Clinics that fit people with an above-knee amputation need a complete leg prosthesis: socket, electronically controlled knee, shank and foot. It is for everyday walking, slopes, stairs and sitting down, and must also suit heavy wearers. We supply these clinics. Their technicians fit each leg to one person, align it with hand tools, exchange sockets and feet from stock, and do first-line service themselves.

The knee must resist bending under load, swing easily when unloaded, and keep a safe resistance if the power fails. The first leg is a trial fitting for a right side.

The maker is a medical-device firm with general machining, printing, forming and assembly. It has regular suppliers of mouldings, sheet metal, gears, castings, composites, extrusions, springs, forgings, coatings and electronics.

| Item | Target or limit |
|---|---|
| Wearer | 150 kg, plus 15 kg carried |
| Resistance to bending | 215 N m up to 50°, 160 at 70°, 80 at 90° |
| Knee bending | at least 105° |
| Swing speed | up to 400°/s |
| Alignment, at socket and at ankle | at least 6° each way |
| Correction after fitting | 10 mm in height, 10° each way in toe-out |
| Trial wearer | knee centre 615 mm above floor, foot 285 mm long, toe-out 7° |
| Mass, complete | at most 4.5 kg |
| Knee and shank, under trousers | at most 85 mm wide, 135 mm deep |
| Running time per charge | 120 h |
| Environment | outdoors, wet, IP68, -5 to 45 °C |
| Strength | ISO 10328 |
| Clinics' stock parts | 34 mm tube; four-sided pyramid, 16 mm across the grip, on a 25 mm radius dome, with M8 set screws; M36x1.5 socket thread |
| Volume | 1,500 a year |
| Making cost | at most US$4,000 |

# The design

**What 165 kg does to a leg**

1. The weight is 165 x 9.81 = 1,620 N. I take push-off as 1.2 times that, 1,944 N on the ball of the foot, 113 mm ahead of the shank: 220 N m at the ankle. A full squat with the weight 0.3 m behind the knee puts 490 N m on the end stop.

**Braking the knee without driving it**

2. The stump swings the knee, so the leg only has to resist. A 1 N m motor would need 215:1 to hold 215 N m, and a 400°/s swing (67 rpm) would drag it to 14,300 rpm. A hydraulic brake needs power only to set its valves.

3. A rotary vane at the axis would fit: at 200 bar, 40 mm wide, between radii 10 and 25, it gives 20 x 40 x (25² - 10²)/2 = 210 N m. But its straight edges and corners are hard to seal. I choose a round piston, with ring seals, standing in the calf.

4. The upper damper pin sits 25.5 mm behind and 7.5 above the knee axis, the lower pivot 161 below it. A 24 mm piston at 200 bar gives 9.05 kN, and a relief valve opens there. The lever is 24.1 mm at 0 and 50°, 18.1 at 70° and 8.9 at 90°, which gives 218, 163 and 80 N m. The price is a dead centre at 106°.

5. The 7075 cylinder has a 3 mm wall round the piston's bore, with 20 x (15² + 12²)/(15² - 12²) = 91 MPa at the bore. The 8 mm rod buckles at π² x 200,000 x 201/73² = 74 kN. A hardened washer spreads the rod's shoulder load to about 100 MPa on the bronze piston.

6. At 400°/s the piston displaces 5.0 l/min; the check valves are rated for 6. A spring-loaded accumulator takes the rod's 1.8 cm³ and the oil's expansion. A coil spring under the piston helps to straighten the knee.

**Valves that stay put without current**

7. Bending and stretching each get a rotary spool in a lapped sleeve. Round holes serve the swing; tapering slots meter stance. Oil enters from opposite sides, so pressure does not push the spool sideways.

8. A spool seal asks up to 0.008 N m. A 150:1 gear motor gives 0.127 x 3.6/6 = 0.076 N m at cell voltage. A reserve capacitor powers the move to a preset resistance if the cell drops out.

**One frame for axle, damper and tube**

9. A carbon shell would be lighter, but each needs laying up and its metal seats bonded in line. The cost aim decides for one A356 casting, in a steel mould with a sand core, because the calf is wider than its openings. Axle, pivot and tube seats are then machined in the same piece.

10. The 12 mm axle runs in two flanged bushes. At 9.05 kN each carries 4.5 kN: 4,520/(12 x 8) = 47 MPa. The squat loads them more: the end stop bears about 28 mm from the axis, so 490,000/28 = 17.5 kN, or about 91 MPa in each bush, standing still. Polyurethane bumpers soften full extension before the head meets metal. A replaceable aluminium block limits bending to 105.5°, since a thinner one that left 120° would let the knee pass the damper's dead centre. Its face slopes 29.5°, so the squat pushes it rearward with 17.5 x sin 29.5° = 8.6 kN. Its two M3 screws can't hold that; a lip on the head behind it does, and presses it with 8,600/(2.1 x 22.4) = 183 MPa, against a yield of about 275.

**Alignment without moving the knee**

11. The upper pyramid's dome is centred on the knee axis, so tilting the socket does not shift the joint. Head, socket adapter and pylon receiver are titanium, for mass and wet use. The dome takes next to no moment, so in the squat the set screws, 32.5 mm from its centre, press with 490,000/32.5 = 15.1 kN. That bends the pyramid's 18.4 mm neck, 8.3 mm below them, with 15,100 x 8.3/(π x 18.4³/32) = 205 MPa, before the stress peak at its fillet, against a yield of about 830.

12. The 34 x 2 mm tube is 7075: 220,000/1,520 = 145 MPa at push-off. It is 256 mm long here and cut for other heights. It enters the frame 65 mm, which leaves 10 to raise the leg, and two lugs stop it at 70, clear of the damper. Two M6 screws close a slit that runs up into a window, so the clamp shuts along all of the tube's seat.

**A foot that bends instead of hinging**

13. Two leaf springs avoid an ankle bearing. A steel toe leaf of equal stiffness would be 7.1 mm thick and weigh about 2.3 times as much as 12 mm of glass laminate. Carbon would be lighter still, but needs its own lay-up and cure. Cost decides for glass fibre milled from wound and pultruded stock.

14. The toe leaf sees 1,944 x 131/(42 x 12²/6) = 253 MPa, and about 275 inside its bend; the heel leaf sees 1,944 x 86/(47 x 9²/6) = 263. I assume 350 MPa for a long life, still to be tested. The hollow stainless foot adapter is investment cast.

**One wearer, one socket**

15. The test socket is clear PETG, formed over the wearer's own shape, so the technician can see the skin. Its base and brim patch are printed in PA12, since no two are alike.

**Making**

- Knee head: forged, then milled, which cuts away less titanium than a solid block.
- Cylinder: milled and bored. Pins, rod, guide, nuts and valves: turned; running surfaces ground or lapped.
- Covers, cradle and electronics housing: injection moulded, with draft on the deeper walls.
- Foot shell: foam upper and sole, moulded separately and bonded.
- Bought: cell, gear motors, check and relief valves, seals, bushes, gauges, screws, foot sock.

**Keeping cables out of sight and water out of boards**

- The main board rides on the cylinder under a gasketed housing. Cell and knee-angle cables plug into potted sockets in the cylinder's flange.
- Where a jacketed cable enters a dry room without a plug, a silicone bush squeezes its jacket. Clips keep cables off the tube's rim, with slack for the rocking cylinder.
- Strain gauges and their board are shut into the pylon's foot; its lead coils in the tube.

**Assembly and service**

1. Fit valves, plugs, spools, pistons and guide to the cylinder; fill with oil; fit board and housing; join the knee head.
2. Fit bushes, angle board, bumpers and cell to the frame. Lower the damper half in, join its plugs, then fit axle and pivot pins.
3. Fit the covers with soft sealant, so they can be prised off.
4. Bolt the foot together and pull on sock and shell. Add pylon, knee and socket; align; tighten the set screws to 15 N m.
5. For service, take off socket and pylon, remove covers, pins and axle, and part the plugs; the damper lifts out without unsoldering.

**Check against the brief**

- Wearer, 1,620 N: not met in the squat. ISO 10328: to be tested. The weak spots are the laminate's life, the frame's stop ledge (an estimated local peak of 295 MPa in the squat, above the casting's yield) and the screw-hole rims of the socket adapter, which by estimate begin to yield at 240 N m, half of what the squat brings. Ledge and adapter both need more metal there, worked out for 490 N m; it costs mass and room in the knee. The printed socket base and its hold on the anchor have no sum yet, and need one for the same moment.
- Resistance: met by the sums at the relief valve's lowest opening pressure, 200 bar: 218, 163 and 80 N m, but with about 2 % or less in hand; the valve's tolerance is to be tested. It is ordered to open at no less than 200 bar; its highest opening pressure is still to be agreed, and the cylinder proved at it. Near 106° the damper hardly brakes, so deep kneeling is unsupported until the wearer rests on the stop at 105.5°, just before the dead centre; how hard the knee lands is to be tested.
- Bending: 105.5° as drawn, but not yet sure as built. The 0.5° in hand is 0.24 mm at the stop, 28 mm from the axis, and the ledge's face there is left as cast; it must be machined to a tolerance that keeps 105° and stays short of the dead centre. The stop also suits a socket tilted back 7°, whose adapter would meet the housing only at about 126°.
- Swing: flow met, 5.0 of 6 l/min; drag to be tested.
- Alignment: met, 7° where 6° is asked, forward, back or to either side at both pyramids; full tilt forward and sideways at once does not fit in the cup.
- Correction: height met. The first tube is 246 + 10 = 256 mm long and enters 65 mm, as one that entered only 55 could not be raised: that gives 10 mm up and 5 down, and sawing it gives the rest. Toe-out met, 13° outward and 27° inward from the fitted 7°.
- Trial wearer: met, 615 mm, 285 mm and 7°.
- Mass: to be weighed. The estimate of 3.8 kg is rough, and the cast frame and steel foot adapter cost mass.
- Envelope: met, 77 of 85 mm over the knee caps and about 120 of 135 deep.
- Running time: met by estimate for a new cell only, about 135 h from 2,350 mAh at some 17 mA; an aged or cold cell may fall short, as 120 h takes 2,040 mAh. The current is to be measured and the cell's capacity at -5 °C and in old age worked out; if that is too little, a larger cell must go in.
- Power failure, IP68 and temperature: to be tested.
- Stock parts: met; tube, pyramids and socket thread have the given sizes.
- Volume: not shown. The processes suit 1,500 a year, and only the parts shaped to the wearer are made singly, but the maker's hours have to be worked out, above all for 3,000 lapped valve pairs.
- Cost: not costed; quotes must be added up against the US$4,000 before release. The cast frame, forged head, cut laminate springs and bought gear motors serve it.

**To do next; the model below lacks the first change**

1. Before release: redraw ledge and adapter, with stock for machining the ledge's stop face, and repeat the squat sums, now with the socket base.
2. Before release: try kneeling on a rig.
3. Before release: agree the valve's highest opening pressure with its supplier, and prove the cylinder at it.
4. Before release: add up quotes and the maker's hours, and measure the current and the cell's capacity, cold and aged.

design.py (build123d, millimetres) builds the pieces and their assembly, and ends with product, the parts list, where each made piece names the folder of its shop programs. Its other words: bodies: what moves as one, the first standing still; joins: how the copies of a body hold; joints: a tree, each at 0 in the pose drawn; holds_by: the pair that keeps a setting, or hand, or load; stops: copies that meet at the end of a range; loops: pins that close a linkage; springs: their two ends; order: each copy with the way it comes from, and how far; show: about six seconds of the product at work; stands: false if it is held, hung or bolted down; comes_out: pulls right out; carries: the load of its use; yearly: how many are made in a year; spec: the ratings, loads, sizes and flows of such a product; turn: leaves its place by turning; drives: what moves each axis; harnesses: wires and cables with their ends, holds and runs, cut to length; tolerances: datums, sizes and fits that matter, by piece. Part 1 of 4:

FILE: design.py
"""Right above-knee prosthesis: test socket, microprocessor knee with hydraulic damper, sensor pylon and spring foot."""

import functools
import math
from bisect import bisect
from collections import namedtuple

from build123d import *


# x is forward and y toward the other leg. A turned outline lists (diameter, z) or (diameter, z, radius of the arc that ends there),
# a groove is (diameter, z from, z to), and a flat outline lists its corners (u, v, radius).
Bore = namedtuple("Bore", "at along d depth pitch lead_in", defaults=(0, 0))  # tapped if it has a pitch
UP, DOWN, FORWARD, BACK, INWARD, OUTWARD = (0, 0, 1), (0, 0, -1), (1, 0, 0), (-1, 0, 0), (0, 1, 0), (0, -1, 0)
SIDES = (-1, 1)
LEAD_IN = 0.4
TAP_ROOM = 2.5  # pitches of core hole past a thread
MOULD_DRAFT = 1
GATE_ROOM = 0.4  # where a moulding lies in a pocket, its gated edge stands back so far, to keep the vestige off the wall
RUNNING, PRESS = 0.03, 0.03

# Skeleton
KNEE_Z = 615
ANKLE_Z = 124  # centre of the foot's dome
TOE_OUT, TOE_RANGE = 7, 20
ALIGNMENT_TILT = 7  # each way, at both pyramids
FULL_FLEXION, STOP_ANGLE = 135, 29.5  # at 135 the stop's seat would lie flat on the frame's ledge, but without a stop the head's lip lands there at about 129; with it, the knee ends just before the damper's dead centre
FLEXION = FULL_FLEXION - STOP_ANGLE
PIN_X, PIN_Z = -25.5, 7.5  # upper damper pin, from the knee axis
PIVOT_Z = -161  # lower damper pivot, from the knee axis
DAMPER_L = math.hypot(PIN_X, PIN_Z - PIVOT_Z)
DAMPER_LEAN = math.degrees(math.asin(PIN_X / DAMPER_L))
STROKE = DAMPER_L + PIVOT_Z + math.hypot(PIN_X, PIN_Z)

# Pyramid coupling of modular prostheses, from the centre of its dome
DOME_R = 25
PYRAMID_D, PYRAMID_TOP, NECK_D, NECK_FILLET = 20, 36.5, 18.4, 1.5
PYRAMID_FLATS, PYRAMID_GRIP_Z, UNDERCUT = 16, 32.5, 14  # across the flats where the set screws bear
FLAT_FOOT, FLAT_FILLET = 28.5, 3  # each flat runs out into the neck on this radius
dome = lambda d: math.sqrt(DOME_R ** 2 - d * d / 4)
NECK_ROOT_D = (NECK_D + 2 * NECK_FILLET) * DOME_R / (DOME_R + NECK_FILLET)
PYRAMID_HEAD = [(NECK_ROOT_D, dome(NECK_ROOT_D), DOME_R), (NECK_D, dome(NECK_ROOT_D) * (1 + NECK_FILLET / DOME_R), -NECK_FILLET), (NECK_D, 27), (PYRAMID_D, 32), (PYRAMID_D, 35.8), (18.6, PYRAMID_TOP)]
PYRAMID_HOLES = [Bore((0, 0, PYRAMID_TOP), DOWN, 5, 33.5, 0.8), Bore((0, 0, PYRAMID_TOP), DOWN, 5.5, 23)]
SET_SCREW_D, SET_SCREW_PITCH, LOWER_SET_SCREW_L, UPPER_SET_SCREW_L = 8, 1.25, 16, 12
CUP = [(30, dome(30)), (26, dome(26), DOME_R), (26, 28), (28.7, 33.4)]  # seat on the dome, and room for 7 degrees of tilt

# Socket adapter and lamination anchor, from the knee axis
ANCHOR_THREAD, ANCHOR_PITCH = 36, 1.5  # M36x1.5 prosthetic thread
ADAPTER_SHOULDER, ADAPTER_TOP = 50.5, 62
ADAPTER_OUT = [(31.6, dome(30)), (32, 23.5), (48, 35.5), (54, 37), (57, 41), (58, 47.5), (54, ADAPTER_SHOULDER, 3.5), (ANCHOR_THREAD, ADAPTER_SHOULDER), (ANCHOR_THREAD, 61), (34, ADAPTER_TOP)]
HOLLOW_D, HOLLOW_FLOOR, HOLLOW_ROOF, HOLLOW_R = 44, 38, 47, 2  # lightens the adapter's collar from inside
ADAPTER_HOLLOW = [(CUP[-1][0], HOLLOW_FLOOR), (HOLLOW_D - 2 * HOLLOW_R, HOLLOW_FLOOR), (HOLLOW_D, HOLLOW_FLOOR + HOLLOW_R, HOLLOW_R),
                  (HOLLOW_D, HOLLOW_ROOF - HOLLOW_R), (HOLLOW_D - 2 * HOLLOW_R, HOLLOW_ROOF, HOLLOW_R), (CUP[-1][0], HOLLOW_ROOF)]
ADAPTER_IN = [*CUP, *ADAPTER_HOLLOW, (CUP[-1][0], ADAPTER_TOP)]
ADAPTER_RELIEF, ADAPTER_RELIEF_R = (33.8, ADAPTER_SHOULDER, 53), 1
ANCHOR_D, ANCHOR_H, ANCHOR_TURN = 45, 12, 25
PRONG_W, PRONG_T, PRONG_R = 30, 3, 9
PRONGS = [(0, 15), (120, 36), (240, 23.5)]  # turn and height: each runs up to the socket's wall
KEY_D, KEY_HEIGHTS, KEY_REACH, SPRUE_D = 7, (6.5, 16.5), 26, 10  # resin, poured in from below, runs through holes in the prongs into the base
ANCHOR_LUG_X, ANCHOR_LUG_W, PINCH_X = -31, 14, -26.5
SLIT = 1.2
LUG_NOTCH = [(-15, -1, 0), (18, -1, 0), (13, ANCHOR_H + 0.5, 2), (-8, ANCHOR_H + 0.5, 1)]  # the base leaves lug and pinch screw free
PINCH_HOLES = [Bore((PINCH_X, ANCHOR_LUG_W / 2, ANCHOR_H / 2), OUTWARD, 5, ANCHOR_LUG_W + 2, 0.8), Bore((PINCH_X, ANCHOR_LUG_W / 2, ANCHOR_H / 2), OUTWARD, 5.5, ANCHOR_LUG_W / 2)]

# Test socket, from its closed end
SOCKET_AT, SOCKET_LEAN, SOCKET_WALL = (70, 0, 76), -8, 3
SOCKET_ROWS = [  # z, rear x, front x, outer y, inner y; a dome closes it below the first
    (52, -78, 78, -78, 78), (105, -82, 82, -81, 81), (160, -86, 85, -83, 84), (215, -90, 87, -85, 87), (270, -95, 89, -87, 91),
    (300, -98, 92, -88, 95), (320, -104, 101, -89, 102), (340, -110, 116, -90, 108), (430, -114, 122, -93, 112)]
BRIM = [322, 310, 304, 307, 317, 341, 350, 341, 329, 339, 376, 404, 417, 415, 404, 387, 367, 342]  # its height at even steps round, from the front
BOND = 0.15
PATCH_T, PATCH_TURN = 1.5, 122
PATCH = [(-62, 370), (-59, 312), (-49, 258), (-37, 225), (-19, 208), (6, 226), (36, 275), (60, 325), (68, 370)]
AIR_VALVE_HOLE = Bore((0, 79.6, 70), OUTWARD, 16, 8)
BASE_ROWS = [  # z from the knee axis, radius of the neck, x and radius of the cup
    (54, 24.5, 0, 24), (60, 27, 3, 27), (66, 30, 22, 31), (72, 31, 44, 34), (79, 32, 54, 44), (86, 33, 56, 56), (95, 33, 58, 67),
    (105, 31, 60, 75), (120, 27, 62, 80), (140, 26, 60, 82), (160, 26, 57, 83), (190, 26, 53, 85)]
BASE_RIM = [(-40, 186), (-26, 175), (5, 141), (27, 117), (48, 98), (66, 86), (78, 70)]

# Knee head, from the knee axis
HEAD_W, HEAD_TOP, HEAD_DOME_D, HUB_R, LUG_R, LUGS_W, HEAD_EDGE = 41.6, 17.5, 38, 10, 12, 34, 2.8
WAIST_X, WAIST_R = -17.6, 5  # where the lugs widen into the head
NOSE_X, NOSE_R, HEAD_FILLET = 29, 15, 3.2
ANVIL_Z, OVERTRAVEL = -0.4, 1  # the bumpers give for one degree, by 7 % at under 3 MPa; then the nose lies flat on the frame's anvil
HEAD_POCKET_R, HEAD_WEB = 2.2, 9
HEAD_POCKET = [(-9, 3, 0), (26.4, 3, HEAD_POCKET_R), (23.5, 14.5, 11), (-9, 14.5, HEAD_POCKET_R)]  # hollows it from both sides
STOP_SEAT, STOP_T, STOP_REAR, STOP_CREST, STOP_FRONT = -1.5, 6, -36, -29.5, -14.6  # 490 N m of a squat press it on the ledge with 73 MPa
STOP_H, STOP_LIP_X, STOP_LIP_H = 18, -31, 3.5  # room for its whole height, and the head's lip, which holds it against 8.6 kN rearward
EYE_W, EYE_R, EYE_NECK_W, EYE_NECK_L, EYE_FILLET, EYE_EDGE = 10, 11.5, 11, 15, 4.5, 0.8
FORK_W, FORK_R, FORK_FILLET = EYE_W + 0.8, EYE_R + 1.5, 2
AXLE_D, AXLE_L, AXLE_FLAT, AXLE_FLAT_W = 12, 64, 5, 5.4  # the flat's shoulders place the axle on its set screw, clear of the angle chip and under the seal's lip
MAGNET_D, MAGNET_H, MAGNET_CUP_D, MAGNET_CUP_H = 6, 2.5, 9, 4.5  # the cup keeps the magnet off the steel of the axle
PIN_D, PIN_HEAD_D, PIN_HEAD_H, PIN_L = 10, 15, 1.5, 28.5
HEAD_SIDE_HOLES = [Bore((0, -HEAD_W / 2, 0), INWARD, AXLE_D, HEAD_W), Bore((PIN_X, -LUGS_W / 2, PIN_Z), INWARD, PIN_D, LUGS_W)]
PIN_RECESS = Bore((PIN_X, -LUGS_W / 2, PIN_Z), INWARD, PIN_HEAD_D + 0.3, PIN_HEAD_H)
PIN_SINK_D = 13.4
STOP_HOLES = [Bore((-19, s * 11, STOP_SEAT), UP, 3, 4.5, 0.5) for s in SIDES]
STOP_NOTCH = [(-50, -5.8, 0), (-16.8, -5.8, 3.2), (-16.8, 5.8, 3.2), (-50, 5.8, 0)]
STOP_SCREW_SEAT = 1.8
STOP_SCREW_HOLES = [[Bore((*h.at[:2], -STOP_H), UP, d, depth) for h in STOP_HOLES] for d, depth in ((6, STOP_H - STOP_SCREW_SEAT), (3.4, STOP_H + 0.5))]
AXLE_OUT = [(11.4, -AXLE_L / 2), (AXLE_D - 0.01, 0.6 - AXLE_L / 2), (AXLE_D - 0.01, AXLE_L / 2 - 0.6), (11.4, AXLE_L / 2)]
MAGNET_CUP_SEAT = Bore((0, 0, AXLE_L / 2), DOWN, MAGNET_CUP_D, MAGNET_CUP_H)
MAGNET_CUP_OUT = [(MAGNET_CUP_D - 0.7, 0), (MAGNET_CUP_D - 0.1, 0.3), (MAGNET_CUP_D - 0.1, MAGNET_CUP_H - 0.3), (MAGNET_CUP_D - 0.7, MAGNET_CUP_H)]
MAGNET_HOLE = Bore((0, 0, MAGNET_CUP_H), DOWN, MAGNET_D + 0.1, MAGNET_H)
PIN_OUT = [(14.2, -PIN_HEAD_H), (PIN_HEAD_D, -1.1), (PIN_HEAD_D, 0), (PIN_D - RUNNING, 0), (PIN_D - RUNNING, PIN_L - 0.8), (9.2, PIN_L)]
PIN_RELIEF = (9.4, 0, 1.5)
PIN_HOLES = [Bore((0, 0, PIN_L), DOWN, 6, 10, 1), Bore((0, 0, -PIN_HEAD_H), UP, 4, 0.6)]
ROD_THREAD, ROD_PITCH = 5, 0.8  # leaves shoulders that bear the braking force
EYE_HOLES = [Bore((0, -EYE_W / 2, 0), INWARD, 12, EYE_W, 0, LEAD_IN), Bore((0, 0, -EYE_NECK_L), UP, ROD_THREAD, 12, ROD_PITCH)]

# Flanged bushes of the knee
KNEE_BORE = 12  # shaft diameter
KNEE_OD = 14  # housing bore
KNEE_L = 9  # length in all, flange included
KNEE_FLANGE = 20  # flange diameter
KNEE_WALL = 1.0  # wall and flange thickness
KNEE_CH = 0.6  # length of the 20 degree lead-in outside

# Frame, from the knee axis
FRAME_ROWS = [  # z, rear x, front x, half width, fullness, x of the side crease, depth of the scoop ahead of it
    (-256, -24, 21, 20.5, 2.1, -2, 0), (-247, -32.5, 23, 22, 2.2, -3, 0), (-225, -37, 25, 23, 2.3, -7, 0), (-205, -45, 29, 25, 2.3, -12, 0.3),
    (-182, -57, 35, 29, 2.4, -19, 1), (-160, -64, 41, 33, 2.5, -25, 1.8), (-135, -69, 45, 35, 2.6, -27, 2.2), (-115, -71, 47, 36, 2.7, -21, 2.2),
    (-92, -68, 48, 36, 2.8, -5, 1.6), (-70, -55, 47, 36, 2.8, 10, 0), (-40, -38, 44, 36, 2.9, 12, 0), (0, -38, 38, 36, 3.2, 12, 0), (22, -40, 35, 36, 3.2, 12, 0)]
FRAME_END, FRAME_TOP, FRAME_HALF = FRAME_ROWS[0][0], 18, FRAME_ROWS[-1][3]
SCOOP_BAND, CAST_DRAFT, BEVEL_W, BEVEL_DEPTH, FRAME_END_R = 9, 2.5, 2.2, 1.1, 1.5
FRAME_WALL, FRAME_REAR_WALL, FRAME_FLOOR = 3.4, 4.4, -200
CHEEK = [(-21.5, 1), (-20, -15), (-18, -30), (-18, -45), (-22, -58), (-29, -72), (-38, -87), (-49, -104)]  # rear edge of each side
CHEEK_R, CALF_SLOPE, FRONT_DIP = 17, 33, (40, 11)
BOSS_Y, BOSS_FOOT = 22, -11
AXLE_SEAL_D, AXLE_SEAL_L = 16, 3
BUMPER_X, BUMPER_Y, BUMPER_W, BUMPER_L, BUMPER_H = 22.5, 10.5, 11, 18, 6
BUMPER_FOOT, BUMPER_TAPER = 1.6, 15  # its foot is squeezed into the pocket; above, it has room to bulge
LEDGE_TOP, LEDGE_X, LEDGE_W, LEDGE_FOOT, LEDGE_ARCH_W, LEDGE_ARCH_Z = -2.5, 15.5, 48, -39, 12, -10  # the rod eye swings into its arch
ANVIL = [(LEDGE_X, 21, 5), (NOSE_X + 0.5, 21, 5)]  # stands on the ledge round the bumpers; 113 N m press it with 17 MPa
CHEEK_RIB, CHEEK_RIB_Y = [(-14.5, 0, 0), (3, 13, 0), (45, 0, 0), (45, -34, 0), (6, -19, 10), (-14.5, -19, 6)], 22.6  # ties the ledge to each bearing boss
CAP_Y, CAP_H, CAP_WALL, CAP_ROOM, CAP_EDGE, CAP_FILLET, DISH_DEPTH = 34, 4.4, 1.2, 2.7, 1.5, 0.7, 0.6
CAP = [(5.5, 15, 4), (-18.5, 15, 11), (-18.5, -2, 14), (-6, -15.5, 14), (12.5, -15.5, 4)]
CAP_DISH = [(3.5, 9, 2), (-11, 9, 4), (-11, -2, 9), (-3, -10.5, 9), (8, -10.5, 2)]
CAP_DOT, CAP_DOT_D, CAP_DOT_H = (-4, -0.5), 1.6, 0.25
INSERT_Y, INSERT_H, INSERT_PAD_Y, PIVOT_BOSS_Y, PIVOT_BOSS_D = 27.5, 4.2, 24.3, 23, 24
INSERT = [(18, -137.5, 2.6), (-12.5, -156, 6), (-8, -179.5, 2.6), (6, -170.5, 25), (14.5, -157, 30)]
COVER = [(-15.5, -128, 4), (-14.5, -167, 9), (0, -184, 3), (14.5, -167, 9), (15.5, -128, 4)]
COVER_FIELDS = [([(-10.5, -135, 3), (-10, -160, 8), (0, -171, 4), (10, -160, 8), (10.5, -135, 3)], 0.3), ([(-6.5, -142, 1), (-6.5, -155, 1), (6.5, -155, 1), (6.5, -142, 1)], 0.6)]
SHIN_PANEL, SHIN_PANEL_PROUD = [(-27, 25, 0), (-23, -106, 8), (0, -112, 8), (23, -106, 8), (27, 25, 0)], 0.8  # the raised field on its front
COVER_SUNK, COVER_T = 1.2, 1.6
PAD = [(0, 30.5), (-8, 27.3), (-16, 22.3), (-22, 15), (-25.4, 0)]
PAD_T, PAD_NOTCH, PAD_NOTCH_W, PAD_LIP = 2, 5.5, 46, [(-8, 18), (-13, 15.5), (-17.5, 9.5), (-19.5, 0)]
TUBE_D, TUBE_WALL, INSERTION, MOST_INSERTION = 34, 2, 65, 70  # 34 mm modular tube; it can be drawn out 10 to raise the leg
TUBE_STOP_Y, TUBE_STOP_W, TUBE_STOP_T = 14.2, 12, 3.5  # a lug on each side ends the tube's way, clear of damper and cables
CLAMP_X, CLAMP_ZS, CLAMP_SEAT = -23.5, (-225, -242), 5.5
SAW_D, SAW_END = 100, (-66, -199)  # the slit runs on under the rear cover
SLIT_WINDOW = [(-11, -134, 7), (-11, -152, 7), (11, -152, 7), (11, -134, 7)]  # the slit ends in this relief, which lets the clamp shut along its whole length
BEARING_SEATS = [Bore((0, s * CAP_Y, 0), (0, -s, 0), KNEE_OD, CAP_Y - BOSS_Y + 1) for s in SIDES]
AXLE_SEAL_SEAT = Bore((0, CAP_Y, 0), OUTWARD, AXLE_SEAL_D, CAP_Y - BOSS_Y + KNEE_WALL - KNEE_L, 0, LEAD_IN)  # keeps the angle board dry
PIVOT_D, PIVOT_BUSH_D, PIVOT_BUSH_L, PIVOT_KEY, PIVOT_KEY_DEPTH = 14, 16, 5, 6, 4.5  # the pins are fast in the cylinder and rock in the frame
PIVOT_HOLES = [Bore((0, s * INSERT_Y, PIVOT_Z), (0, -s, 0), PIVOT_BUSH_D, PIVOT_BUSH_L, 0, LEAD_IN) for s in SIDES]
ANGLE_BOARD_HOLES = [Bore((x, CAP_Y, z), OUTWARD, 1.6, 4, 0.35) for x, z in ((-11, 4), (7, -8.5))]
CABLE_D, WIRE_SEAT_D, WIRE_BUSH_L = 2.1, 4, 3  # each cable has a bush of its own, which squeezes its jacket
ANGLE_WIRE_AT, ANGLE_WIRE_SLANT = (0.5, CAP_Y, -11.8), 40  # slants down, away from the bearing's load
ANGLE_WIRE_WAY = tuple(Vector(OUTWARD).rotate(Axis.X, ANGLE_WIRE_SLANT))
ANGLE_WIRE_HOLE = Bore(tuple(Vector(ANGLE_WIRE_AT) - Vector(ANGLE_WIRE_WAY) * 2), ANGLE_WIRE_WAY, WIRE_SEAT_D, 18)
ANGLE_WIRE_SPOT = ANGLE_WIRE_HOLE._replace(d=4.6, depth=4.3)  # a spot face, on which the drill starts square
TUBE_SEAT = Bore((0, 0, FRAME_END), UP, TUBE_D + 0.1, MOST_INSERTION, 0, 0.8)
CLAMP_HOLES = [[Bore((CLAMP_X, CLAMP_SEAT + 18, z), OUTWARD, 11, 18), Bore((CLAMP_X, CLAMP_SEAT, z), OUTWARD, 6, 28, 1), Bore((CLAMP_X, CLAMP_SEAT, z), OUTWARD, 6.6, CLAMP_SEAT)] for z in CLAMP_ZS]
PIVOT_THREAD, PIVOT_PITCH = 10, 0.75
PIVOT_OUT = [(13, -9), (PIVOT_D - 0.02, -8.5), (PIVOT_D - 0.02, -0.3), (13.4, 0), (PIVOT_THREAD, 0), (PIVOT_THREAD, 4.2), (9, 4.7)]  # from its shoulder
PIVOT_RELIEF = (9, 0, 1.2)

# Cell and cradle in the calf
CELL_T, CELL_W, CELL_L, CELL_R = 10.5, 34, 52, 4
CELL_AT, CELL_LEAN = (-38, 0, -177), -18
CRADLE_H, CRADLE_WALL, CRADLE_PLAY, CRADLE_EAR, EAR_T, EAR_W = 30, 1.3, 0.15, (5.5, 21), 2, 6

# Cylinder and valve block, from the lower pivot along the damper
BORE_D, GUIDE_D, ROD_D, BARREL_D, CAP_THREAD, GLAND_THREAD = 24, 25, 8, 30, 26, 27
FOOT_Z, FLANGE_Z, LAND_Z, DECK_Z, RIB_TOP, BARREL_TOP = -17, 45, 48.5, 50, 102, 114
BLOCK_STEPS = [(4.5, -22), (11, -35), (25, -38.5)]  # z at which each begins, and its rear x
BLOCK_FRONT, BLOCK_W, TRUNNION_W, TRUNNION_Y, FOOT_FILLET = 16, 38, 20, INSERT_Y - PIVOT_BUSH_L - 0.3, 5.5
BORE_FLOOR, BORE_TOP, GUIDE_SEAT, RESERVOIR_FOOT, RESERVOIR_ROOF, PORT_Z, RETURN_Z, ROD_PORT_Z = 27, 91, 104, -6, 19, 30, 15.5, 95.5
SEAL_CONE = 1.4  # a bore widens by 1 over this length, at 20 degrees, to lead a seal in
SPOOL_X, SPOOL_Y, SPOOL_D, SLEEVE_D, SLEEVE_Z, RISER_X, RIB_R = -26, 10, 5, 10, 20, -15, 5
GALLERY_D, CHECK_D, CHECK_L, CHECK_Z, RELIEF_D, RELIEF_L = 4, 6, 7, 19.5, 8, 16
PORT_PLUG_D, RISER_PLUG_D, PLUG_SUNK, PLUG_BITE = 5, 7, 0.4, 0.05  # a plug stands on a step while its ball is driven in; the valves are spread likewise
plug_length = lambda d: d + 0.5
FLANGE = [(-44.2, -22.8, 5), (-33, -28.6, 4), (7.5, -28.6, 6), (28.7, -20.6, 7.6), (28.7, 20.6, 7.6), (7.5, 28.6, 6), (-33, 28.6, 4), (-44.2, 22.8, 5)]
BOARD_Z, BOARD_W, BOARD_H, BOARD_T, BOARD_SCREW_Y, BOARD_BOSS_D, BOARD_GAP, THIN_BOARD_T = 81, 36, 42, 1.6, 12, 6, 1, 0.8
CHAMBER = [(BORE_D, BORE_FLOOR), (BORE_D, BORE_TOP), (GUIDE_D, BORE_TOP + SEAL_CONE), (GUIDE_D, GUIDE_SEAT - SEAL_CONE), (GLAND_THREAD - 1, GUIDE_SEAT), (GLAND_THREAD - 1, BARREL_TOP)]
RESERVOIR = [(CAP_THREAD - 1, FOOT_Z), (CAP_THREAD - 1, RESERVOIR_FOOT - SEAL_CONE), (BORE_D, RESERVOIR_FOOT), (BORE_D, RESERVOIR_ROOF)]
MAIN_BORES = [Bore((0, 0, BARREL_TOP), DOWN, BORE_D, BARREL_TOP - BORE_FLOOR), Bore((0, 0, FOOT_Z), UP, BORE_D, RESERVOIR_ROOF - FOOT_Z)]
END_THREADS = [Bore((0, 0, BARREL_TOP), DOWN, GLAND_THREAD, BARREL_TOP - GUIDE_SEAT - TAP_ROOM, 1), Bore((0, 0, FOOT_Z), UP, CAP_THREAD, 7, 1)]
CAP_SEAL_SEAT = Bore((0, 0, FOOT_Z), UP, 27, 2.2, 0, 0.3)
SLEEVE_BORES = [Bore((SPOOL_X, s * SPOOL_Y, DECK_Z), DOWN, SLEEVE_D, DECK_Z - SLEEVE_Z, 0, 0.6) for s in SIDES]
# Bending: from under the piston through the outer port, spool and return to the reservoir, and on through a check valve and the riser to the rod side.
# Stretching: from the rod side down the riser, through the inner port, spool and return, and on through the other check valve to under the piston.
# At 200 bar, which is 9 kN on the rod, the relief valve opens from under the piston straight to the reservoir.
# The pressure pushes the first check valve onto a step in the floor, and the second onto a retainer, which stands on the riser's plug.
CHECK_SEATS = [Bore((6.3, 0, BORE_FLOOR), DOWN, CHECK_D, 6), Bore((-15.5, 11, BLOCK_STEPS[0][0]), UP, CHECK_D, CHECK_Z + CHECK_L + 0.6 - BLOCK_STEPS[0][0])]
CHECK_INLET = Bore((*CHECK_SEATS[0].at[:2], RESERVOIR_ROOF), UP, GALLERY_D, 3)
RISER = [Bore((RISER_X, SPOOL_Y, RIB_TOP), DOWN, GALLERY_D, 51), Bore(CHECK_SEATS[1].at, UP, GALLERY_D, 49)]
RELIEF_SEAT = Bore((-4, 0, BORE_FLOOR), DOWN, RELIEF_D, 6.5)
RELIEF_OUTLET = Bore((*RELIEF_SEAT.at[:2], RESERVOIR_ROOF), UP, 5, 3)
PORTS = [Bore((BLOCK_STEPS[2][1], s * SPOOL_Y, PORT_Z), FORWARD, GALLERY_D, depth) for s, depth in zip(SIDES, (36, 22.5))]
RETURNS = [Bore((BLOCK_STEPS[1][1], y, RETURN_Z), FORWARD, GALLERY_D, 32.5) for y in (-SPOOL_Y, CHECK_SEATS[1].at[1])]
DROPS = [Bore((SPOOL_X, s * SPOOL_Y, SLEEVE_Z), DOWN, 3.5, SLEEVE_Z - RETURN_Z) for s in SIDES]
RISER_WAY = Vector(RISER_X, SPOOL_Y).normalized()
ROD_PORT = Bore(tuple(Vector(0, 0, ROD_PORT_Z + 3) + RISER_WAY * (GUIDE_D / 2 - 3)), tuple((RISER_WAY + DOWN).normalized()), 3.5, 12)  # drilled through the mouth, where the bore is wider than the piston's seal
PLUG_SEATS = [h._replace(d=PORT_PLUG_D, depth=PLUG_SUNK + plug_length(PORT_PLUG_D)) for h in (*PORTS, *RETURNS, RISER[0])]
RISER_PLUG_SEAT = RISER[1]._replace(d=RISER_PLUG_D, depth=PLUG_SUNK + plug_length(RISER_PLUG_D))
RETAINER_Z = RISER_PLUG_SEAT.at[2] + RISER_PLUG_SEAT.depth
RETAINER_OUT = [(CHECK_D - 0.3, RETAINER_Z), (CHECK_D + PRESS, RETAINER_Z + 0.2), (CHECK_D + PRESS, CHECK_Z - 0.4), (CHECK_D - 0.3, CHECK_Z)]
RETAINER_HOLES = [Bore((0, 0, CHECK_Z), DOWN, 4.2, CHECK_Z - RETAINER_Z + 2), Bore((CHECK_D / 2 + PRESS, 0, RETURN_Z), BACK, GALLERY_D, CHECK_D + 2)]  # pressed in with its cross hole along the return
TRUNNION_SEATS = [Bore((0, s * TRUNNION_Y, 0), (0, -s, 0), PIVOT_D, 2, 0, 0.3) for s in SIDES]
TRUNNION_THREADS = [Bore((0, s * (TRUNNION_Y - TRUNNION_SEATS[0].depth), 0), (0, -s, 0), PIVOT_THREAD, 5.5, PIVOT_PITCH) for s in SIDES]
FILL_HOLE = Bore((0, -BLOCK_W / 2, 37), INWARD, 5, 9, 0.8)
OUTLET_X, OUTLET_Y, OUTLET_L, OUTLET_STEM = 21, 9, 7, 6
OUTLET_THREADS = [Bore((OUTLET_X, s * OUTLET_Y, FLANGE_Z), UP, 5, DECK_Z - FLANGE_Z + 1, 0.5) for s in SIDES]  # M5 panel sockets, IEC 61076-2-105
WIRE_SEAT, WIRE_HOLE = (Bore((19.2, 0, FLANGE_Z), UP, d, depth) for d, depth in ((WIRE_SEAT_D, WIRE_BUSH_L + 0.5), (2.5, DECK_Z - FLANGE_Z + 1)))
small_thread = lambda at, along, depth=5.5: Bore(at, along, 2.5, depth, 0.45)
SMALL_CLEAR = 2.9
HOUSING_HOLES = [small_thread((x, s * 25.6, LAND_Z), DOWN) for x in (-30, 5) for s in SIDES]
PLATE_HOLES = [small_thread((x, 0, DECK_Z), DOWN) for x in (-24.5, -32.5)]
DOWEL_HOLES = [Bore((-34, s * 13, DECK_Z), DOWN, 2, 5) for s in SIDES]
BOARD_HOLES = [small_thread((BLOCK_FRONT, s * BOARD_SCREW_Y, BOARD_Z), BACK, 5.2) for s in SIDES]
PLATE = [(-37, -17, 2), (-20.7, -17, 2), (-20.7, 17, 2), (-37, 17, 2)]
PLATE_T, MOTOR_SCREWS, MOTOR_BOSS_D, MOTOR_SINK_D, MOTOR_SUNK, MOTOR_CLEAR = 2, 9, 4, 4.2, 0.5, 1.8  # N20 gear motor face
PLATE_PILOTS = [Bore((*h.at[:2], 0), UP, MOTOR_BOSS_D + 0.02, PLATE_T) for h in SLEEVE_BORES]
PLATE_DOWEL_HOLES = [Bore((*h.at[:2], 0), UP, h.d + 0.02, PLATE_T) for h in DOWEL_HOLES]
SEAL_GLAND, SEAL_GROOVE_W = 3.3, 2.7  # bore less groove, for a cord of 2
ROD_L, PISTON_L, SPIGOT_L, WASHER_D, WASHER_T = 60.5, 7.5, 2.5, 12, 2
PISTON_TOP = DAMPER_L - EYE_NECK_L - ROD_L - WASHER_T
ROD_OUT = [(3.9, -11), (ROD_THREAD, -10.4), (ROD_THREAD, 0), (7.4, 0), (ROD_D - RUNNING, 0.8), (ROD_D - RUNNING, ROD_L - 0.8), (7.4, ROD_L), (ROD_THREAD, ROD_L), (ROD_THREAD, ROD_L + 7.4), (3.9, ROD_L + 8)]
ROD_RELIEFS = [(3.9, -1.5, 0), (3.9, ROD_L, ROD_L + 1.5)]
ROD_FLATS, ROD_FLATS_L = 7, 4  # for a spanner; they stop short of the wiper
PISTON_OUT = [(17.6, -PISTON_L - SPIGOT_L), (18.6, 0.5 - PISTON_L - SPIGOT_L), (18.6, -PISTON_L), (23, -PISTON_L), (BORE_D - 0.06, 0.8 - PISTON_L), (BORE_D - 0.06, -0.8), (23, 0)]
PISTON_GROOVE, SLIDE_RING_BORE, SLIDE_RING_W = (19.1, -5.3, -3.1), 22, 2  # ISO 7425-1
PISTON_HOLE = Bore((0, 0, -PISTON_L - SPIGOT_L), UP, ROD_THREAD, PISTON_L + SPIGOT_L + 2, ROD_PITCH)
PISTON_PIN_HOLES = [Bore((0, s * 6, -PISTON_L - SPIGOT_L), UP, 2, 3) for s in SIDES]
ASSIST_D, ASSIST_WIRE, ASSIST_COILS, ASSIST_FITTED, ASSIST_FREE = 23, 1.7, 7.5, PISTON_TOP - PISTON_L - BORE_FLOOR, 92  # shot-peened; stretches the knee with 39 to 82 N
GUIDE_FLANGE, ROD_SEAL_D, ROD_SEAL_H = 3.5, 14, 4
on_guide_seat = lambda d: (d, (d - GUIDE_D - 1) * SEAL_CONE)
GUIDE_OUT = [(23, -7), (GUIDE_D - 0.04, -6), on_guide_seat(GUIDE_D - 0.04), on_guide_seat(25.8), (25.8, GUIDE_FLANGE)]
GUIDE_IN = [(ROD_D, -7), (ROD_D, -1.5), (ROD_SEAL_D, -1.5), (ROD_SEAL_D, 3), (14.6, GUIDE_FLANGE)]
GUIDE_GROOVE = (GUIDE_D - SEAL_GLAND, -5, -5 + SEAL_GROOVE_W)
GLAND_Z, GLAND_NECK_D, WIPER_D, WIPER_H, WIPER_SEAT, GLAND_L = GUIDE_SEAT + GUIDE_FLANGE, 18, 12, 3, 3.5, 11
GLAND_OUT = [(25.6, 0), (GLAND_THREAD, 0.7), (GLAND_THREAD, 5.8), (25.6, 6.5), (GLAND_NECK_D, 6.5), (GLAND_NECK_D, 10.5), (17, GLAND_L)]
GLAND_IN = [(8.2, 0), (8.2, WIPER_SEAT), (WIPER_D, WIPER_SEAT), (WIPER_D, 10.6), (12.6, GLAND_L)]
GLAND_GROOVE = (16.6, 8.2, 9.7)
GLAND_PIN_HOLES = [Bore((0, s * 10.5, 6.5), DOWN, 2, 2.5) for s in SIDES]
COLD_TRAVEL, HOT_TRAVEL = 1.5, 2.5  # for 33 cm3 of oil, filled at 20 C, as it cools to -5 and warms to 70
FLOAT_OUT = [(5, COLD_TRAVEL), (6, COLD_TRAVEL + 0.5), (6, 6), (23, 6), (BORE_D - 0.1, 6.8), (BORE_D - 0.1, 15.5), (23, 16)]  # from the reservoir's roof downward
FLOAT_POCKET = Bore((0, 0, 16), DOWN, 17, 6)
FLOAT_THREAD = Bore((0, 0, 16), DOWN, 3, 10.5, 0.5)  # for the gauge that holds it off its stop while the oil goes in
BACK_UP_W = 1.4  # this ring shuts the gap on the spring's side of the O-ring, ISO 3601-4
FLOAT_GROOVE = (BORE_D - SEAL_GLAND, 8, 8 + SEAL_GROOVE_W + BACK_UP_W)
END_CAP_OUT = [(28.2, -1.5), (29, -1.1), (29, 0), (CAP_THREAD, 0), (CAP_THREAD, 5.3), (24.6, 6)]
END_CAP_RELIEF = (24.6, 0, CAP_SEAL_SEAT.depth)  # holds the ring that keeps water from the spring's room
END_CAP_POCKET = Bore((0, 0, 6), DOWN, 17, 4.5)
SPRING_SEAT = FOOT_Z + END_CAP_POCKET.at[2] - END_CAP_POCKET.depth
END_CAP_HOLES = [h._replace(at=(*h.at[:2], END_CAP_OUT[0][1]), along=UP) for h in GLAND_PIN_HOLES]  # blind, for the same pin spanner
SPRING_D, SPRING_WIRE, SPRING_COILS, SPRING_FITTED, SPRING_FREE = 16, 2, 5, 24.5, 30.5
# Each valve is fed from a groove round its sleeve through opposite holes, so that the spool has no side load. Its blade meets the sleeve's lug when open and when shut.
# The holes serve the swing and close at 37 degrees. Stance is metered by two slots, 0.4 wide, that run out from 0.5 deep to nothing at 97 degrees.
SLEEVE_TOP, SLEEVE_LUG_TOP, ORIFICE_ZS, ORIFICE_D, SPOOL_PLAY, VALVE_TURN = 38, 39.5, (24.5, 27.2), 1.6, 0.003, 108
METER_W, METER_LAND = 0.4, [(1.9, -2.6, 2.2), (1.9, 2.6, 0), (-1.9, 2.6, 2.2), (-1.9, -2.6, 0)]
SPOOL_BLADE_T, DOG_D, DOG_PLAY, DOG_END_PLAY, DOG_SLOT_Z = 3, 9, 0.05, 0.2, 42
SLEEVE_OUT = [(9.4, SLEEVE_Z), (SLEEVE_D + PRESS, SLEEVE_Z + 0.6), (SLEEVE_D + PRESS, SLEEVE_LUG_TOP - 0.3), (9.4, SLEEVE_LUG_TOP)]
SLEEVE_IN = [(SPOOL_D, SLEEVE_Z), (SPOOL_D, SLEEVE_TOP - 0.8), (5.6, SLEEVE_TOP), (5.6, SLEEVE_LUG_TOP)]
FEED_GROOVE, SLEEVE_GROOVE = (8, 23, 32.5), (8.4, 34.5, 35.9)
on_shut_blade = lambda y: ((y * math.cos(math.radians(VALVE_TURN)) - SPOOL_BLADE_T / 2) / math.sin(math.radians(VALVE_TURN)), y, 0)
SLEEVE_LUG = [on_shut_blade(SPOOL_BLADE_T / 2), on_shut_blade(6), (-6, 6, 0), (-6, SPOOL_BLADE_T / 2, 0)]
ORIFICES = [Bore((FEED_GROOVE[0] / 2, 0, z), BACK, ORIFICE_D, SLEEVE_D) for z in ORIFICE_ZS]
SPOOL_OUT = [(4.4, SLEEVE_Z + 0.5), (SPOOL_D - SPOOL_PLAY, SLEEVE_Z + 1), (SPOOL_D - SPOOL_PLAY, SLEEVE_TOP), (DOG_D, SLEEVE_TOP), (DOG_D, DOG_SLOT_Z - DOG_END_PLAY)]
SPOOL_GROOVE, SPOOL_RELIEF = (3.3, 34, 35.4), (4.4, SLEEVE_TOP - 1, SLEEVE_TOP)
DRAIN_GROOVE = (4.4, 30.5, 31.7)  # leads what leaks to the return, so that the seal bears only the reservoir's pressure
SPOOL_BORE = Bore((0, 0, SPOOL_OUT[0][1]), UP, 2.8, 11.5)
SPOOL_SIDE_HOLES = [*(Bore((3, 0, z), BACK, ORIFICE_D, 7) for z in ORIFICE_ZS), Bore((3, 0, 31.1), BACK, 1, 2.5)]
DOG_OUT = [(8.4, SLEEVE_LUG_TOP + 0.3), (DOG_D, SLEEVE_LUG_TOP + 0.6), (DOG_D, DECK_Z - 0.6), (8.4, DECK_Z - 0.3)]
DOG_HOLES = [Bore((0, 0, DOG_OUT[-1][1]), DOWN, 3.05, 10.5), Bore((DOG_D / 2, 0, 46), BACK, 2, 4, 0.4)]

# Electronics housing, on the damper
GASKET_T, GASKET_FITTED, GASKET_W, GASKET_OVER = 3, 2.3, 3, 0.5  # soft, 40 Shore A; it lies round the deck's step
HOUSING_WALL, HOUSING_FRONT_R, HOUSING_EDGE, HOUSING_EAR_H = 1.6, 7, 2.5, 4.5
HOUSING_ROWS = [  # z, rear x, front x, half width, radius of the rear corners
    (LAND_Z + GASKET_FITTED, -43.5, 28, 22, 6), (68, -42, 27.5, 21.7, 6), (78, -38, 27.2, 21.5, 6.5), (85, -32.5, 27, 21.4, 7.5),
    (96, -25.7, 26.5, 21.2, 9), (110, -20.9, 25.5, 20.9, 10), (121.5, -17.3, 23.5, 20.6, 10)]
FACE_PLATE = [(-18.5, HOUSING_ROWS[0][0], 0), (18.5, HOUSING_ROWS[0][0], 0), (16, 119.5, 5), (-16, 119.5, 5)]  # the raised field on its back
FACE_PROUD, FACE_EDGE, FACE_CREASE, GRIP_Z, GRIP_L, GRIP_W, GRIP_FLOOR = 0.6, 0.8, (-41.6, 75), 70, 22, 3.5, -41.9
COLLAR_D, COLLAR_BORE, COLLAR_FOOT = 21, GLAND_NECK_D + 0.2, 114.8
RECEPTACLE_AT, RECEPTACLE_LEAN = (-21.9, 0, 107), 18.5
RECEPTACLE = [(-5.5, 11.5, 4), (-5.5, -3, 14), (-2.8, -12.5, 3), (2.8, -12.5, 3), (5.5, -3, 14), (5.5, 11.5, 4)]
RECEPTACLE_FLOOR, LIGHT_V, LIGHT_L, LIGHT_W, LIGHT_H, RADIO_V, RADIO_D, CONTACT_VS, CONTACT_D = -0.4, 6.5, 7, 3, 1.2, -19, 2, (-0.5, -8.5), 2.5
KEEPER_U, KEEPER_V, KEEPER_D, KEEPER_H = 2.6, -4.5, 4, 2.5  # one magnet shows its north and one its south, so the plug holds one way round only
CHARGE_BOARD, CHARGE_BOARD_TOP, CHARGE_PADS_V = [(-5, 8, 1), (-5, -21, 1), (5, -21, 1), (5, 8, 1)], -3, -13.5
CONTACT_OUT = [(2.8, -0.4), (3.2, -0.2), (3.2, 0), (CONTACT_D - 0.05, 0), (CONTACT_D - 0.05, 2.3), (1.85, 2.6), (1, 2.6), (1, 3.7)]

# Plugs and wire pads of the boards, pin by pin
BOARD_HOLE_D, CONTACT_HOLE_D, MOTOR_PLUG_Y, PAD_PITCH, GAUGE_PADS_X, PYLON_PADS_Y = 2.7, 1.2, 11, 1.5, 9, 6
SENSOR_PINS = ["+3V0", "GND", "SDA", "SCL"]
CELL_PINS = ["CELL", "GND", "CELL_NTC"]
SHIN_PINS = CELL_PINS + 2 * SENSOR_PINS
CHARGE_PINS = ["+12V", "GND", "LED_STATUS", "LED_RADIO"]
VIBRATOR_PINS = ["VBAT", "VIBRATOR", None]  # its third way is empty, so that this plug and the reserve capacitor's can't change places
RESERVE_PINS = ["RESERVE", "GND"]
RESERVE_L, RESERVE_W, RESERVE_T, RESERVE_AT = 21, 14, 3.2, (3, BARREL_D / 2, 69)
motor_pins = lambda k: [f"M{k}A", f"M{k}B", "+3V0", f"ENC{k}A", f"ENC{k}B", "GND"]
gauge_pins = lambda k: ["+3V0", f"G{k}P", f"G{k}N", "GND"]
CLIP_WALL, CLIP_W, CLIP_L, CLIP_RISE, BLOCK_CLIP_Z, CAP_CLIP_X, FLANK_CLIP_Z = 0.6, 6, 4, 1.75, 16, 8, -13.8
CABLE_X, CABLE_SLANT, FRAME_CLIP_Z = 9, 0.29, -136

# Pylon, from the centre of the foot's dome
RING_Z, TUBE_Z, CAP_SEAT, SPIGOT_TOP, RING_D, CAP_SEAT_D = 40, 44, 80, 84, 34.6, 27.6
SPIGOT_D, SPIGOT_FILLET, CUP_FILLET, GAUGE_BORE, GAUGE_Z = TUBE_D - 2 * TUBE_WALL - 0.1, 2, 3, 25, 41.5

RECEIVER_OUT = [(32.6, dome(30)), (35, 21.5), (39.5, 32.5), (42, 34.5), (42, 36), (35, RING_Z, 6), (SPIGOT_D + 2 * SPIGOT_FILLET, RING_Z), (SPIGOT_D, RING_Z + SPIGOT_FILLET, -SPIGOT_FILLET),
                (SPIGOT_D, CAP_SEAT - 0.5), (29.4, CAP_SEAT), (CAP_SEAT_D, CAP_SEAT), (CAP_SEAT_D, SPIGOT_TOP)]
WEB_FOOT, WEB_TOP = 38, 39.5  # this web and the cap shut gauges and board in a dry room
RECEIVER_CUP = [*CUP, (CUP[-1][0], WEB_FOOT - CUP_FILLET), (CUP[-1][0] - 2 * CUP_FILLET, WEB_FOOT, CUP_FILLET)]
GAUGE_ROOM = [(GAUGE_BORE - 4, WEB_TOP), (GAUGE_BORE, WEB_TOP + 2, 2), (GAUGE_BORE, 51), (26.2, 57), (26.2, SPIGOT_TOP)]
RECEIVER_IN = [*RECEIVER_CUP, (0, WEB_FOOT), (0, WEB_TOP), *GAUGE_ROOM]
RING_H = TUBE_Z - RING_Z
RING_IN = [(SPIGOT_D + 3.4, 0), (SPIGOT_D + 0.3, 1.6), (SPIGOT_D + 0.2, RING_H)]
PYLON_CAP_H, PYLON_CAP_ROOF, PYLON_CAP_FILLET, PYLON_BOSS_D, PYLON_BOSS_H = 18, 1.5, 0.8, 6.6, 3.5
PYLON_CAP_OUT = [(29.85, 0), (29.5, PYLON_CAP_H - 0.5), (28.5, PYLON_CAP_H)]
PYLON_CAP_ROOM = [(CAP_SEAT_D + 0.25, 0), (CAP_SEAT_D - 0.1, PYLON_CAP_H - PYLON_CAP_ROOF - PYLON_CAP_FILLET), (CAP_SEAT_D - 0.1 - 2 * PYLON_CAP_FILLET, PYLON_CAP_H - PYLON_CAP_ROOF, PYLON_CAP_FILLET)]
PYLON_BOSS = [(PYLON_BOSS_D + 0.2 + 2 * PYLON_CAP_FILLET, 0), (PYLON_BOSS_D + 0.2, PYLON_CAP_FILLET, -PYLON_CAP_FILLET), (PYLON_BOSS_D, PYLON_BOSS_H)]
PYLON_WIRE_HOLES = [h._replace(at=(0, PYLON_PADS_Y, PYLON_CAP_H + PYLON_BOSS_H), along=DOWN) for h in (WIRE_SEAT, WIRE_HOLE)]
DRAIN_HOLE = Bore((0, TUBE_D / 2, CAP_SEAT + PYLON_CAP_H + 1.5 - TUBE_Z), OUTWARD, 4, 2 * TUBE_WALL)  # lets out the water that runs down from the frame
TUBE_L = KNEE_Z + FRAME_END + INSERTION - ANKLE_Z - TUBE_Z
SCALE_Z, SCALE_PITCH, SCALE_STEPS, TICK_W, TICK_DEPTHS = 20, 10, 12, 1, (0.2, 0.1)  # length scale on the front, long and short ticks
PYLON_BOARD_D, GAUGE_W, GAUGE_H, GAUGE_T = 27.2, 7, 8, 0.3

# Foot, from the floor under the pylon
ANKLE_END, ANKLE_W, ANKLE_STEP, ANKLE_SEAT_R, ANKLE_BLEND, ANKLE_CAP_SUNK, ANKLE_CAP_H = -42, 35, -2, 3, 4, 1, 3.8  # from the centre of the dome
ANKLE_OUT = [(54, ANKLE_END), (54, -10), (33, dome(33), 45), *PYRAMID_HEAD]
ANKLE_SLOPE = [(33, 6), (-14, -58)]  # its front falls back along this line
ANKLE_ROOM, ANKLE_WALL, ANKLE_FILLET = [(49, -70), (49, -10), (30, 15.5, 42), (12, 18.5, 20)], 3, 2  # hollow from below
ANKLE_CORE = Bore((-2, -ANKLE_W / 2, 5), INWARD, 15, ANKLE_W)  # lightens it under the caps
ANKLE_POCKET = [(-21.8, -4, 0), (-13.6, -4, 0), (-13.6, 14.5, 1.4), (-20, 4.5, 12)]  # cores out its back from below, on each side of a rib that stands on the toe spring
ANKLE_POCKET_W, ANKLE_POCKET_R, ANKLE_RIB = 8, 1.2, 3
ANKLE_BACK = [(-7, -70, 0), (-7, -25, 6), (-4, -19, 6), (-4, ANKLE_ROOM[-1][1], 6)]  # its back wall, thicker where the bolts go in; the casting is fed to it over the top round
ANKLE_CAP = [(11.5, 15.5, 11), (-11.5, 15.5, 11), (-11.5, -6, 3.2), (11.5, -6, 3.2)]
# Both springs are glass fibre in epoxy, 60 % by volume; the fibres run along the leaf, and every eighth ply across it
BLADE_W, BLADE_T, BLADE_X, BLADE_R, BLADE_TOP = 42, 12, -12, 48, ANKLE_Z + ANKLE_STEP
TOE_SEAT_X, TOE_SEAT_T = 77, 8  # both springs thin toward this place, and are screwed together ahead of it
SOLE_Z, SOCK_T, HEEL_W, HEEL_T, HEEL_SEAT_T = 5, 1, 47, 9, 7
HEEL_TOP = SOLE_Z + SOCK_T + HEEL_T
BLADE_CURL_Z = HEEL_TOP + BLADE_T + BLADE_R
BLADE_FLAT_X = BLADE_X + BLADE_R
BLADE_SHANK = [(BLADE_TOP, 16, 5), (88, BLADE_W / 2, 30)]  # z, half width, radius
BLADE_TOE = [(-8, BLADE_W / 2, 30), (64, 15, 60), (114, 15, 8)]  # x, half width, radius
HEEL_PLAN = [(-64, 16, 14), (25, HEEL_W / 2, 30), (47, HEEL_W / 2, 30), (90, 16, 30), (156, 16, 14)]
HEEL_TAPER = [(-70, 2.8), (-20, 6.2), (26, HEEL_T), (46, HEEL_T), (TOE_SEAT_X, HEEL_SEAT_T), (113, HEEL_SEAT_T), (162, 2.8)]  # x and thickness; its top is flat
BOLT_Z, BOLT_Y, BOLT_CLEAR, TOE_SCREW_XS, TOE_CLEAR, TOE_SINK_D = 111, 8, 8.4, (86, 100), 6.4, 13.4
TOE_WASHER_D, TOE_WASHER_T = 12, 1.6  # ISO 7089; spreads each nut's load on the laminate
CLAMP_PLATE_W, CLAMP_PLATE_H, CLAMP_PLATE_T, CLAMP_PLATE_R = 33, 18, 3, 8
ANKLE_HOLES = [Bore((BLADE_X, s * BOLT_Y, BOLT_Z - ANKLE_Z), FORWARD, 8, 12, 1.25) for s in SIDES]
BLADE_HOLES = [Bore((BLADE_X - BLADE_T, s * BOLT_Y, BOLT_Z), FORWARD, BOLT_CLEAR, BLADE_T + 3) for s in SIDES]
TOE_HOLES = [Bore((x, 0, HEEL_TOP), UP, TOE_CLEAR, BLADE_T + 3) for x in TOE_SCREW_XS]
HEEL_HOLES = [Bore((x, 0, HEEL_TOP - HEEL_SEAT_T), UP, TOE_CLEAR, HEEL_SEAT_T + 0.5, 0, (TOE_SINK_D - TOE_CLEAR) / 2) for x in TOE_SCREW_XS]
WEDGE, WEDGE_W = [(-48, HEEL_TOP, 3), (14, HEEL_TOP, 3), (14, 52, 3), (-26, 52, 10), (-48, 28, 12)], 32
POCKET_TOP = HEEL_TOP + SOCK_T  # up to here the shell fits the heel spring; above, its heel lip and its toes close over the spring's ends
FOREFOOT_X, FOREFOOT_FLOOR = 65, 9.5
SOCK_ROWS = [  # z, rear x, front x, half width, fullness, height of the ribs
    (POCKET_TOP, -53, 127, 27.5, 5, 0), (19, -53.5, 127, 27.5, 5, 0), (24, -60, 123, 27.5, 4.6, 0), (32, -65, 108, 27.5, 4, 0), (45, -66, 84, 27.6, 3.4, 0), (60, -65, 64, 27.8, 2.8, 0), (76, -63, 50, 28, 2.2, 0),
    (82, -60, 47, 28, 2.1, 0), (88, -43, 33, 27.8, 2.5, 0.2), (97, -34.5, 31, 26.5, 2.8, 0.5), (104, -35.5, 30.5, 26.5, 3.1, 0.5), (113, -35, 30.5, 26.5, 3.1, 0.5), (123, -29, 30, 26, 2.8, 0.5), (134, -26, 26, 23, 2.4, 0.5), (147, -24, 23, 22, 2, 0.4)]
SOCK_EDGE = [(40, 123), (-5, 120), (-15, 122), (-19, 134), (-21, 144), (-40, 146)]
HEM_W, HEM_PROUD = 2.5, 1.3
SHELL_ROOM = [(POCKET_TOP, -55, 130, 29.4, 6), (19, -56, 130, 29.4, 6), (24, -64, 127, 29.4, 5.6), (32, -69, 113, 29.4, 4.6), (45, -68.5, 88, 29.2, 3.4), (60, -67.5, 67, 29.1, 2.8), (76, -65, 53, 29, 2.3), (88, -64, 50, 29, 2)]
SEAM = [(-120, 28), (-80, 28), (-63, 29), (-22, 32.5), (5, 34.5), (25, 33), (48, 25), (70, 16.5), (92, 11.5), (113, 10), (145, 11.5), (170, 13.5), (205, 16.5), (250, 16.5)]  # along the crease, then through the toes
SOLE_PLAN = [(-130, -90, 0), (82, -90, 0), (161.2, -16, 8), (161.2, 16, 8), (149, 27, 8), (149, 90, 0), (-130, 90, 0)]
SOLE_LEAN = 5  # the sole's front end leans back, so that the halves of its mould shut at this angle
SHELL_H, SHELL_EDGE, HEEL_FULLNESS, RIM_H, RIM_STEP, RIM_LIP = 87, 1.2, 3.5, 3, 0.8, 0.8
SHELL_RINGS = [  # from the heel round the outer side to the toes and back; the third ring is the crease over the sole
    [(x, y, 0) for x, y in ((-60, 0), (-50, -17), (-20, -22), (25, -24), (70, -34), (110, -42), (138, -30), (152, 5), (140, 32), (105, 34), (65, 24), (25, 21), (-20, 21), (-50, 17))],
    [(-73, 0, 6), (-59, -25, 6), (-22, -31, 7), (25, -34, 8), (70, -44, 5), (112, -51, 3), (146, -38, 4), (166, 5, 5), (152, 38, 5), (108, 41, 3), (66, 35, 5), (25, 32, 7), (-22, 31, 7), (-59, 25, 6)],
    [(-80, 0, 27), (-63, -28, 28), (-22, -37, 31), (25, -40, 32), (70, -49, 15), (113, -55, 9), (149, -42, 11), (172, 5, 13), (156, 41, 12), (110, 46, 9), (68, 42, 15), (25, 38, 32), (-22, 37, 31), (-63, 28, 28)],
    [(-78, 0, 42), (-62, -27, 42), (-22, -35, 44), (23, -38, 44), (64, -44, 30), (106, -48, 22), (139, -34, 22), (158, 6, 25), (146, 37, 27), (106, 42, 26), (65, 40, 32), (24, 37, 45), (-22, 35, 44), (-62, 27, 42)],
    [(-75, 0, 56), (-60, -25, 56), (-23, -34, 57), (19, -36, 56), (53, -37, 46), (84, -34, 39), (108, -19, 38), (121, 7, 40), (112, 27, 41), (88, 35, 42), (58, 36, 48), (21, 36, 57), (-23, 34, 57), (-60, 25, 56)],
    [(-72, 0, 72), (-58, -23, 72), (-25, -34, 72), (11, -35, 71), (38, -32, 66), (59, -25, 63), (75, -12, 63), (81, 5, 64), (76, 20, 64), (62, 29, 64), (42, 33, 67), (13, 35, 72), (-25, 34, 72), (-58, 23, 72)],
    [(x, y, SHELL_H - RIM_H) for x, y in ((-70.5, 0), (-57, -22.3), (-27, -33.3), (3, -34.8), (26, -31.5), (44, -23), (55.5, -11), (59.5, 3), (54.5, 16.5), (43, 26), (26, 32), (3, 34.8), (-27, 33.3), (-57, 22.3))]]
TOES = [  # tip, length, half width, half height, turn inward, droop
    ((205, 29, 17), 76, 14, 12, 2, 1), ((199, 6.5, 15), 70, 11, 10.5, 2, 3), ((186, -13, 14), 64, 11, 10, 2, 4), ((171, -29, 13), 60, 10, 9.5, 2, 4), ((152, -43, 11), 54, 9.5, 9, 3, 3)]
NAIL_DEPTH = 0.6

# Where the sub-assemblies stand
KNEE = Pos(0, 0, KNEE_Z)
DAMPER = KNEE * Pos(0, 0, PIVOT_Z) * Rot(0, DAMPER_LEAN, 0)
SOCKET = Pos(*SOCKET_AT) * Rot(0, SOCKET_LEAN, 0)
ANCHOR = Pos(0, 0, ADAPTER_SHOULDER) * Rot(0, 0, ANCHOR_TURN)
CELL = Pos(*CELL_AT) * Rot(0, CELL_LEAN, 0)
CALF = Pos(CHEEK[-1][0], 0, CHEEK[-1][1]) * Rot(0, -CALF_SLOPE, 0)
PANEL = Pos(*RECEPTACLE_AT) * Rot(0, RECEPTACLE_LEAN, 0) * Location(Plane((0, 0, 0), OUTWARD, BACK))
MAIN_BOARD = Location(Plane((BLOCK_FRONT, 0, BOARD_Z), INWARD, FORWARD))
FOOT = Rot(0, 0, -TOE_OUT)
ANKLE = FOOT * Pos(0, 0, ANKLE_Z)
ON_FLOOR, HANGING = (Align.CENTER, Align.CENTER, Align.MIN), (Align.CENTER, Align.CENTER, Align.MAX)


def spot(place, *point):
    return tuple((place * Pos(*point)).position)


def way(place, direction):
    return tuple(Vector(spot(place, *direction)) - place.position)


def facing(at, direction):
    """A place whose z points along direction."""
    return Location(Plane(at, z_dir=direction))


def mouth(bore, sunk=0):
    """The place of a screw or plug in a hole: z points out of it."""
    return facing(Vector(bore.at) + Vector(bore.along) * sunk, -Vector(bore.along))


CRADLE_HOLES = [small_thread(spot(CELL, CRADLE_EAR[0], s * CRADLE_EAR[1], CRADLE_H - EAR_T), way(CELL, DOWN)) for s in SIDES]
PYRAMID_FACES = [Rot(0, 0, 90 * k) * Pos(PYRAMID_FLATS / 2, 0, PYRAMID_GRIP_Z) * Rot(0, 90 + UNDERCUT, 0) for k in range(4)]
SET_SCREW_HOLES = [Bore(spot(face, 0, 0, LOWER_SET_SCREW_L), way(face, DOWN), SET_SCREW_D, 14, SET_SCREW_PITCH) for face in PYRAMID_FACES]
PANEL_HOLES = [Bore(spot(PANEL, u, v, 5), way(PANEL, DOWN), d, 5 - CHARGE_BOARD_TOP)
               for u, v, d in ((0, RADIO_V, RADIO_D + 0.1), *((s * KEEPER_U, KEEPER_V, KEEPER_D + 0.05) for s in SIDES), *((0, v, CONTACT_D) for v in CONTACT_VS))]
KEY_HOLES = [Bore(spot(Rot(0, 0, turn), KEY_REACH, 0, ANCHOR_H + z), way(Rot(0, 0, turn), BACK), KEY_D, 10) for turn, height in PRONGS for z in KEY_HEIGHTS if z < height]
MOTORS = [Pos(SPOOL_X, s * SPOOL_Y, DECK_Z + PLATE_T) * Rot(0, 0, 90) * Rot(180, 0, 0) for s in SIDES]


# Sketches and cutters that several pieces share

def outline(corners, plane=Plane.XY, grow=0):
    with BuildSketch(plane) as sketch:
        with BuildLine():
            Polyline(*(c[:2] for c in corners), close=True)
        make_face()
        for u, v, radius in corners:
            if radius:
                fillet(sketch.vertices().sort_by_distance((u, v, 0))[0], radius)
        if grow:
            offset(amount=grow)
    return sketch.sketch


def both_sides(half):
    """The corners of an outline that is symmetric about its first axis."""
    return [(u, -v, radius) for u, v, radius in half] + half[::-1]


def half_section(outside, inside=(), grooves=()):
    inside = inside or [(0, outside[0][1]), (0, outside[-1][1])]
    point = lambda p: (p[0] / 2, p[1])
    with BuildSketch(Plane.XZ) as sketch:
        with BuildLine():
            for side in (outside, inside):
                for a, b in zip(side, side[1:]):
                    RadiusArc(point(a), point(b), -b[2]) if len(b) > 2 else Line(point(a), point(b))
            Line(point(outside[0]), point(inside[0]))
            Line(point(outside[-1]), point(inside[-1]))
        make_face()
        for d, z0, z1 in grooves:
            with Locations((d / 2, z0)):
                Rectangle(d, z1 - z0, align=Align.MIN, mode=Mode.SUBTRACT)
    return sketch.sketch
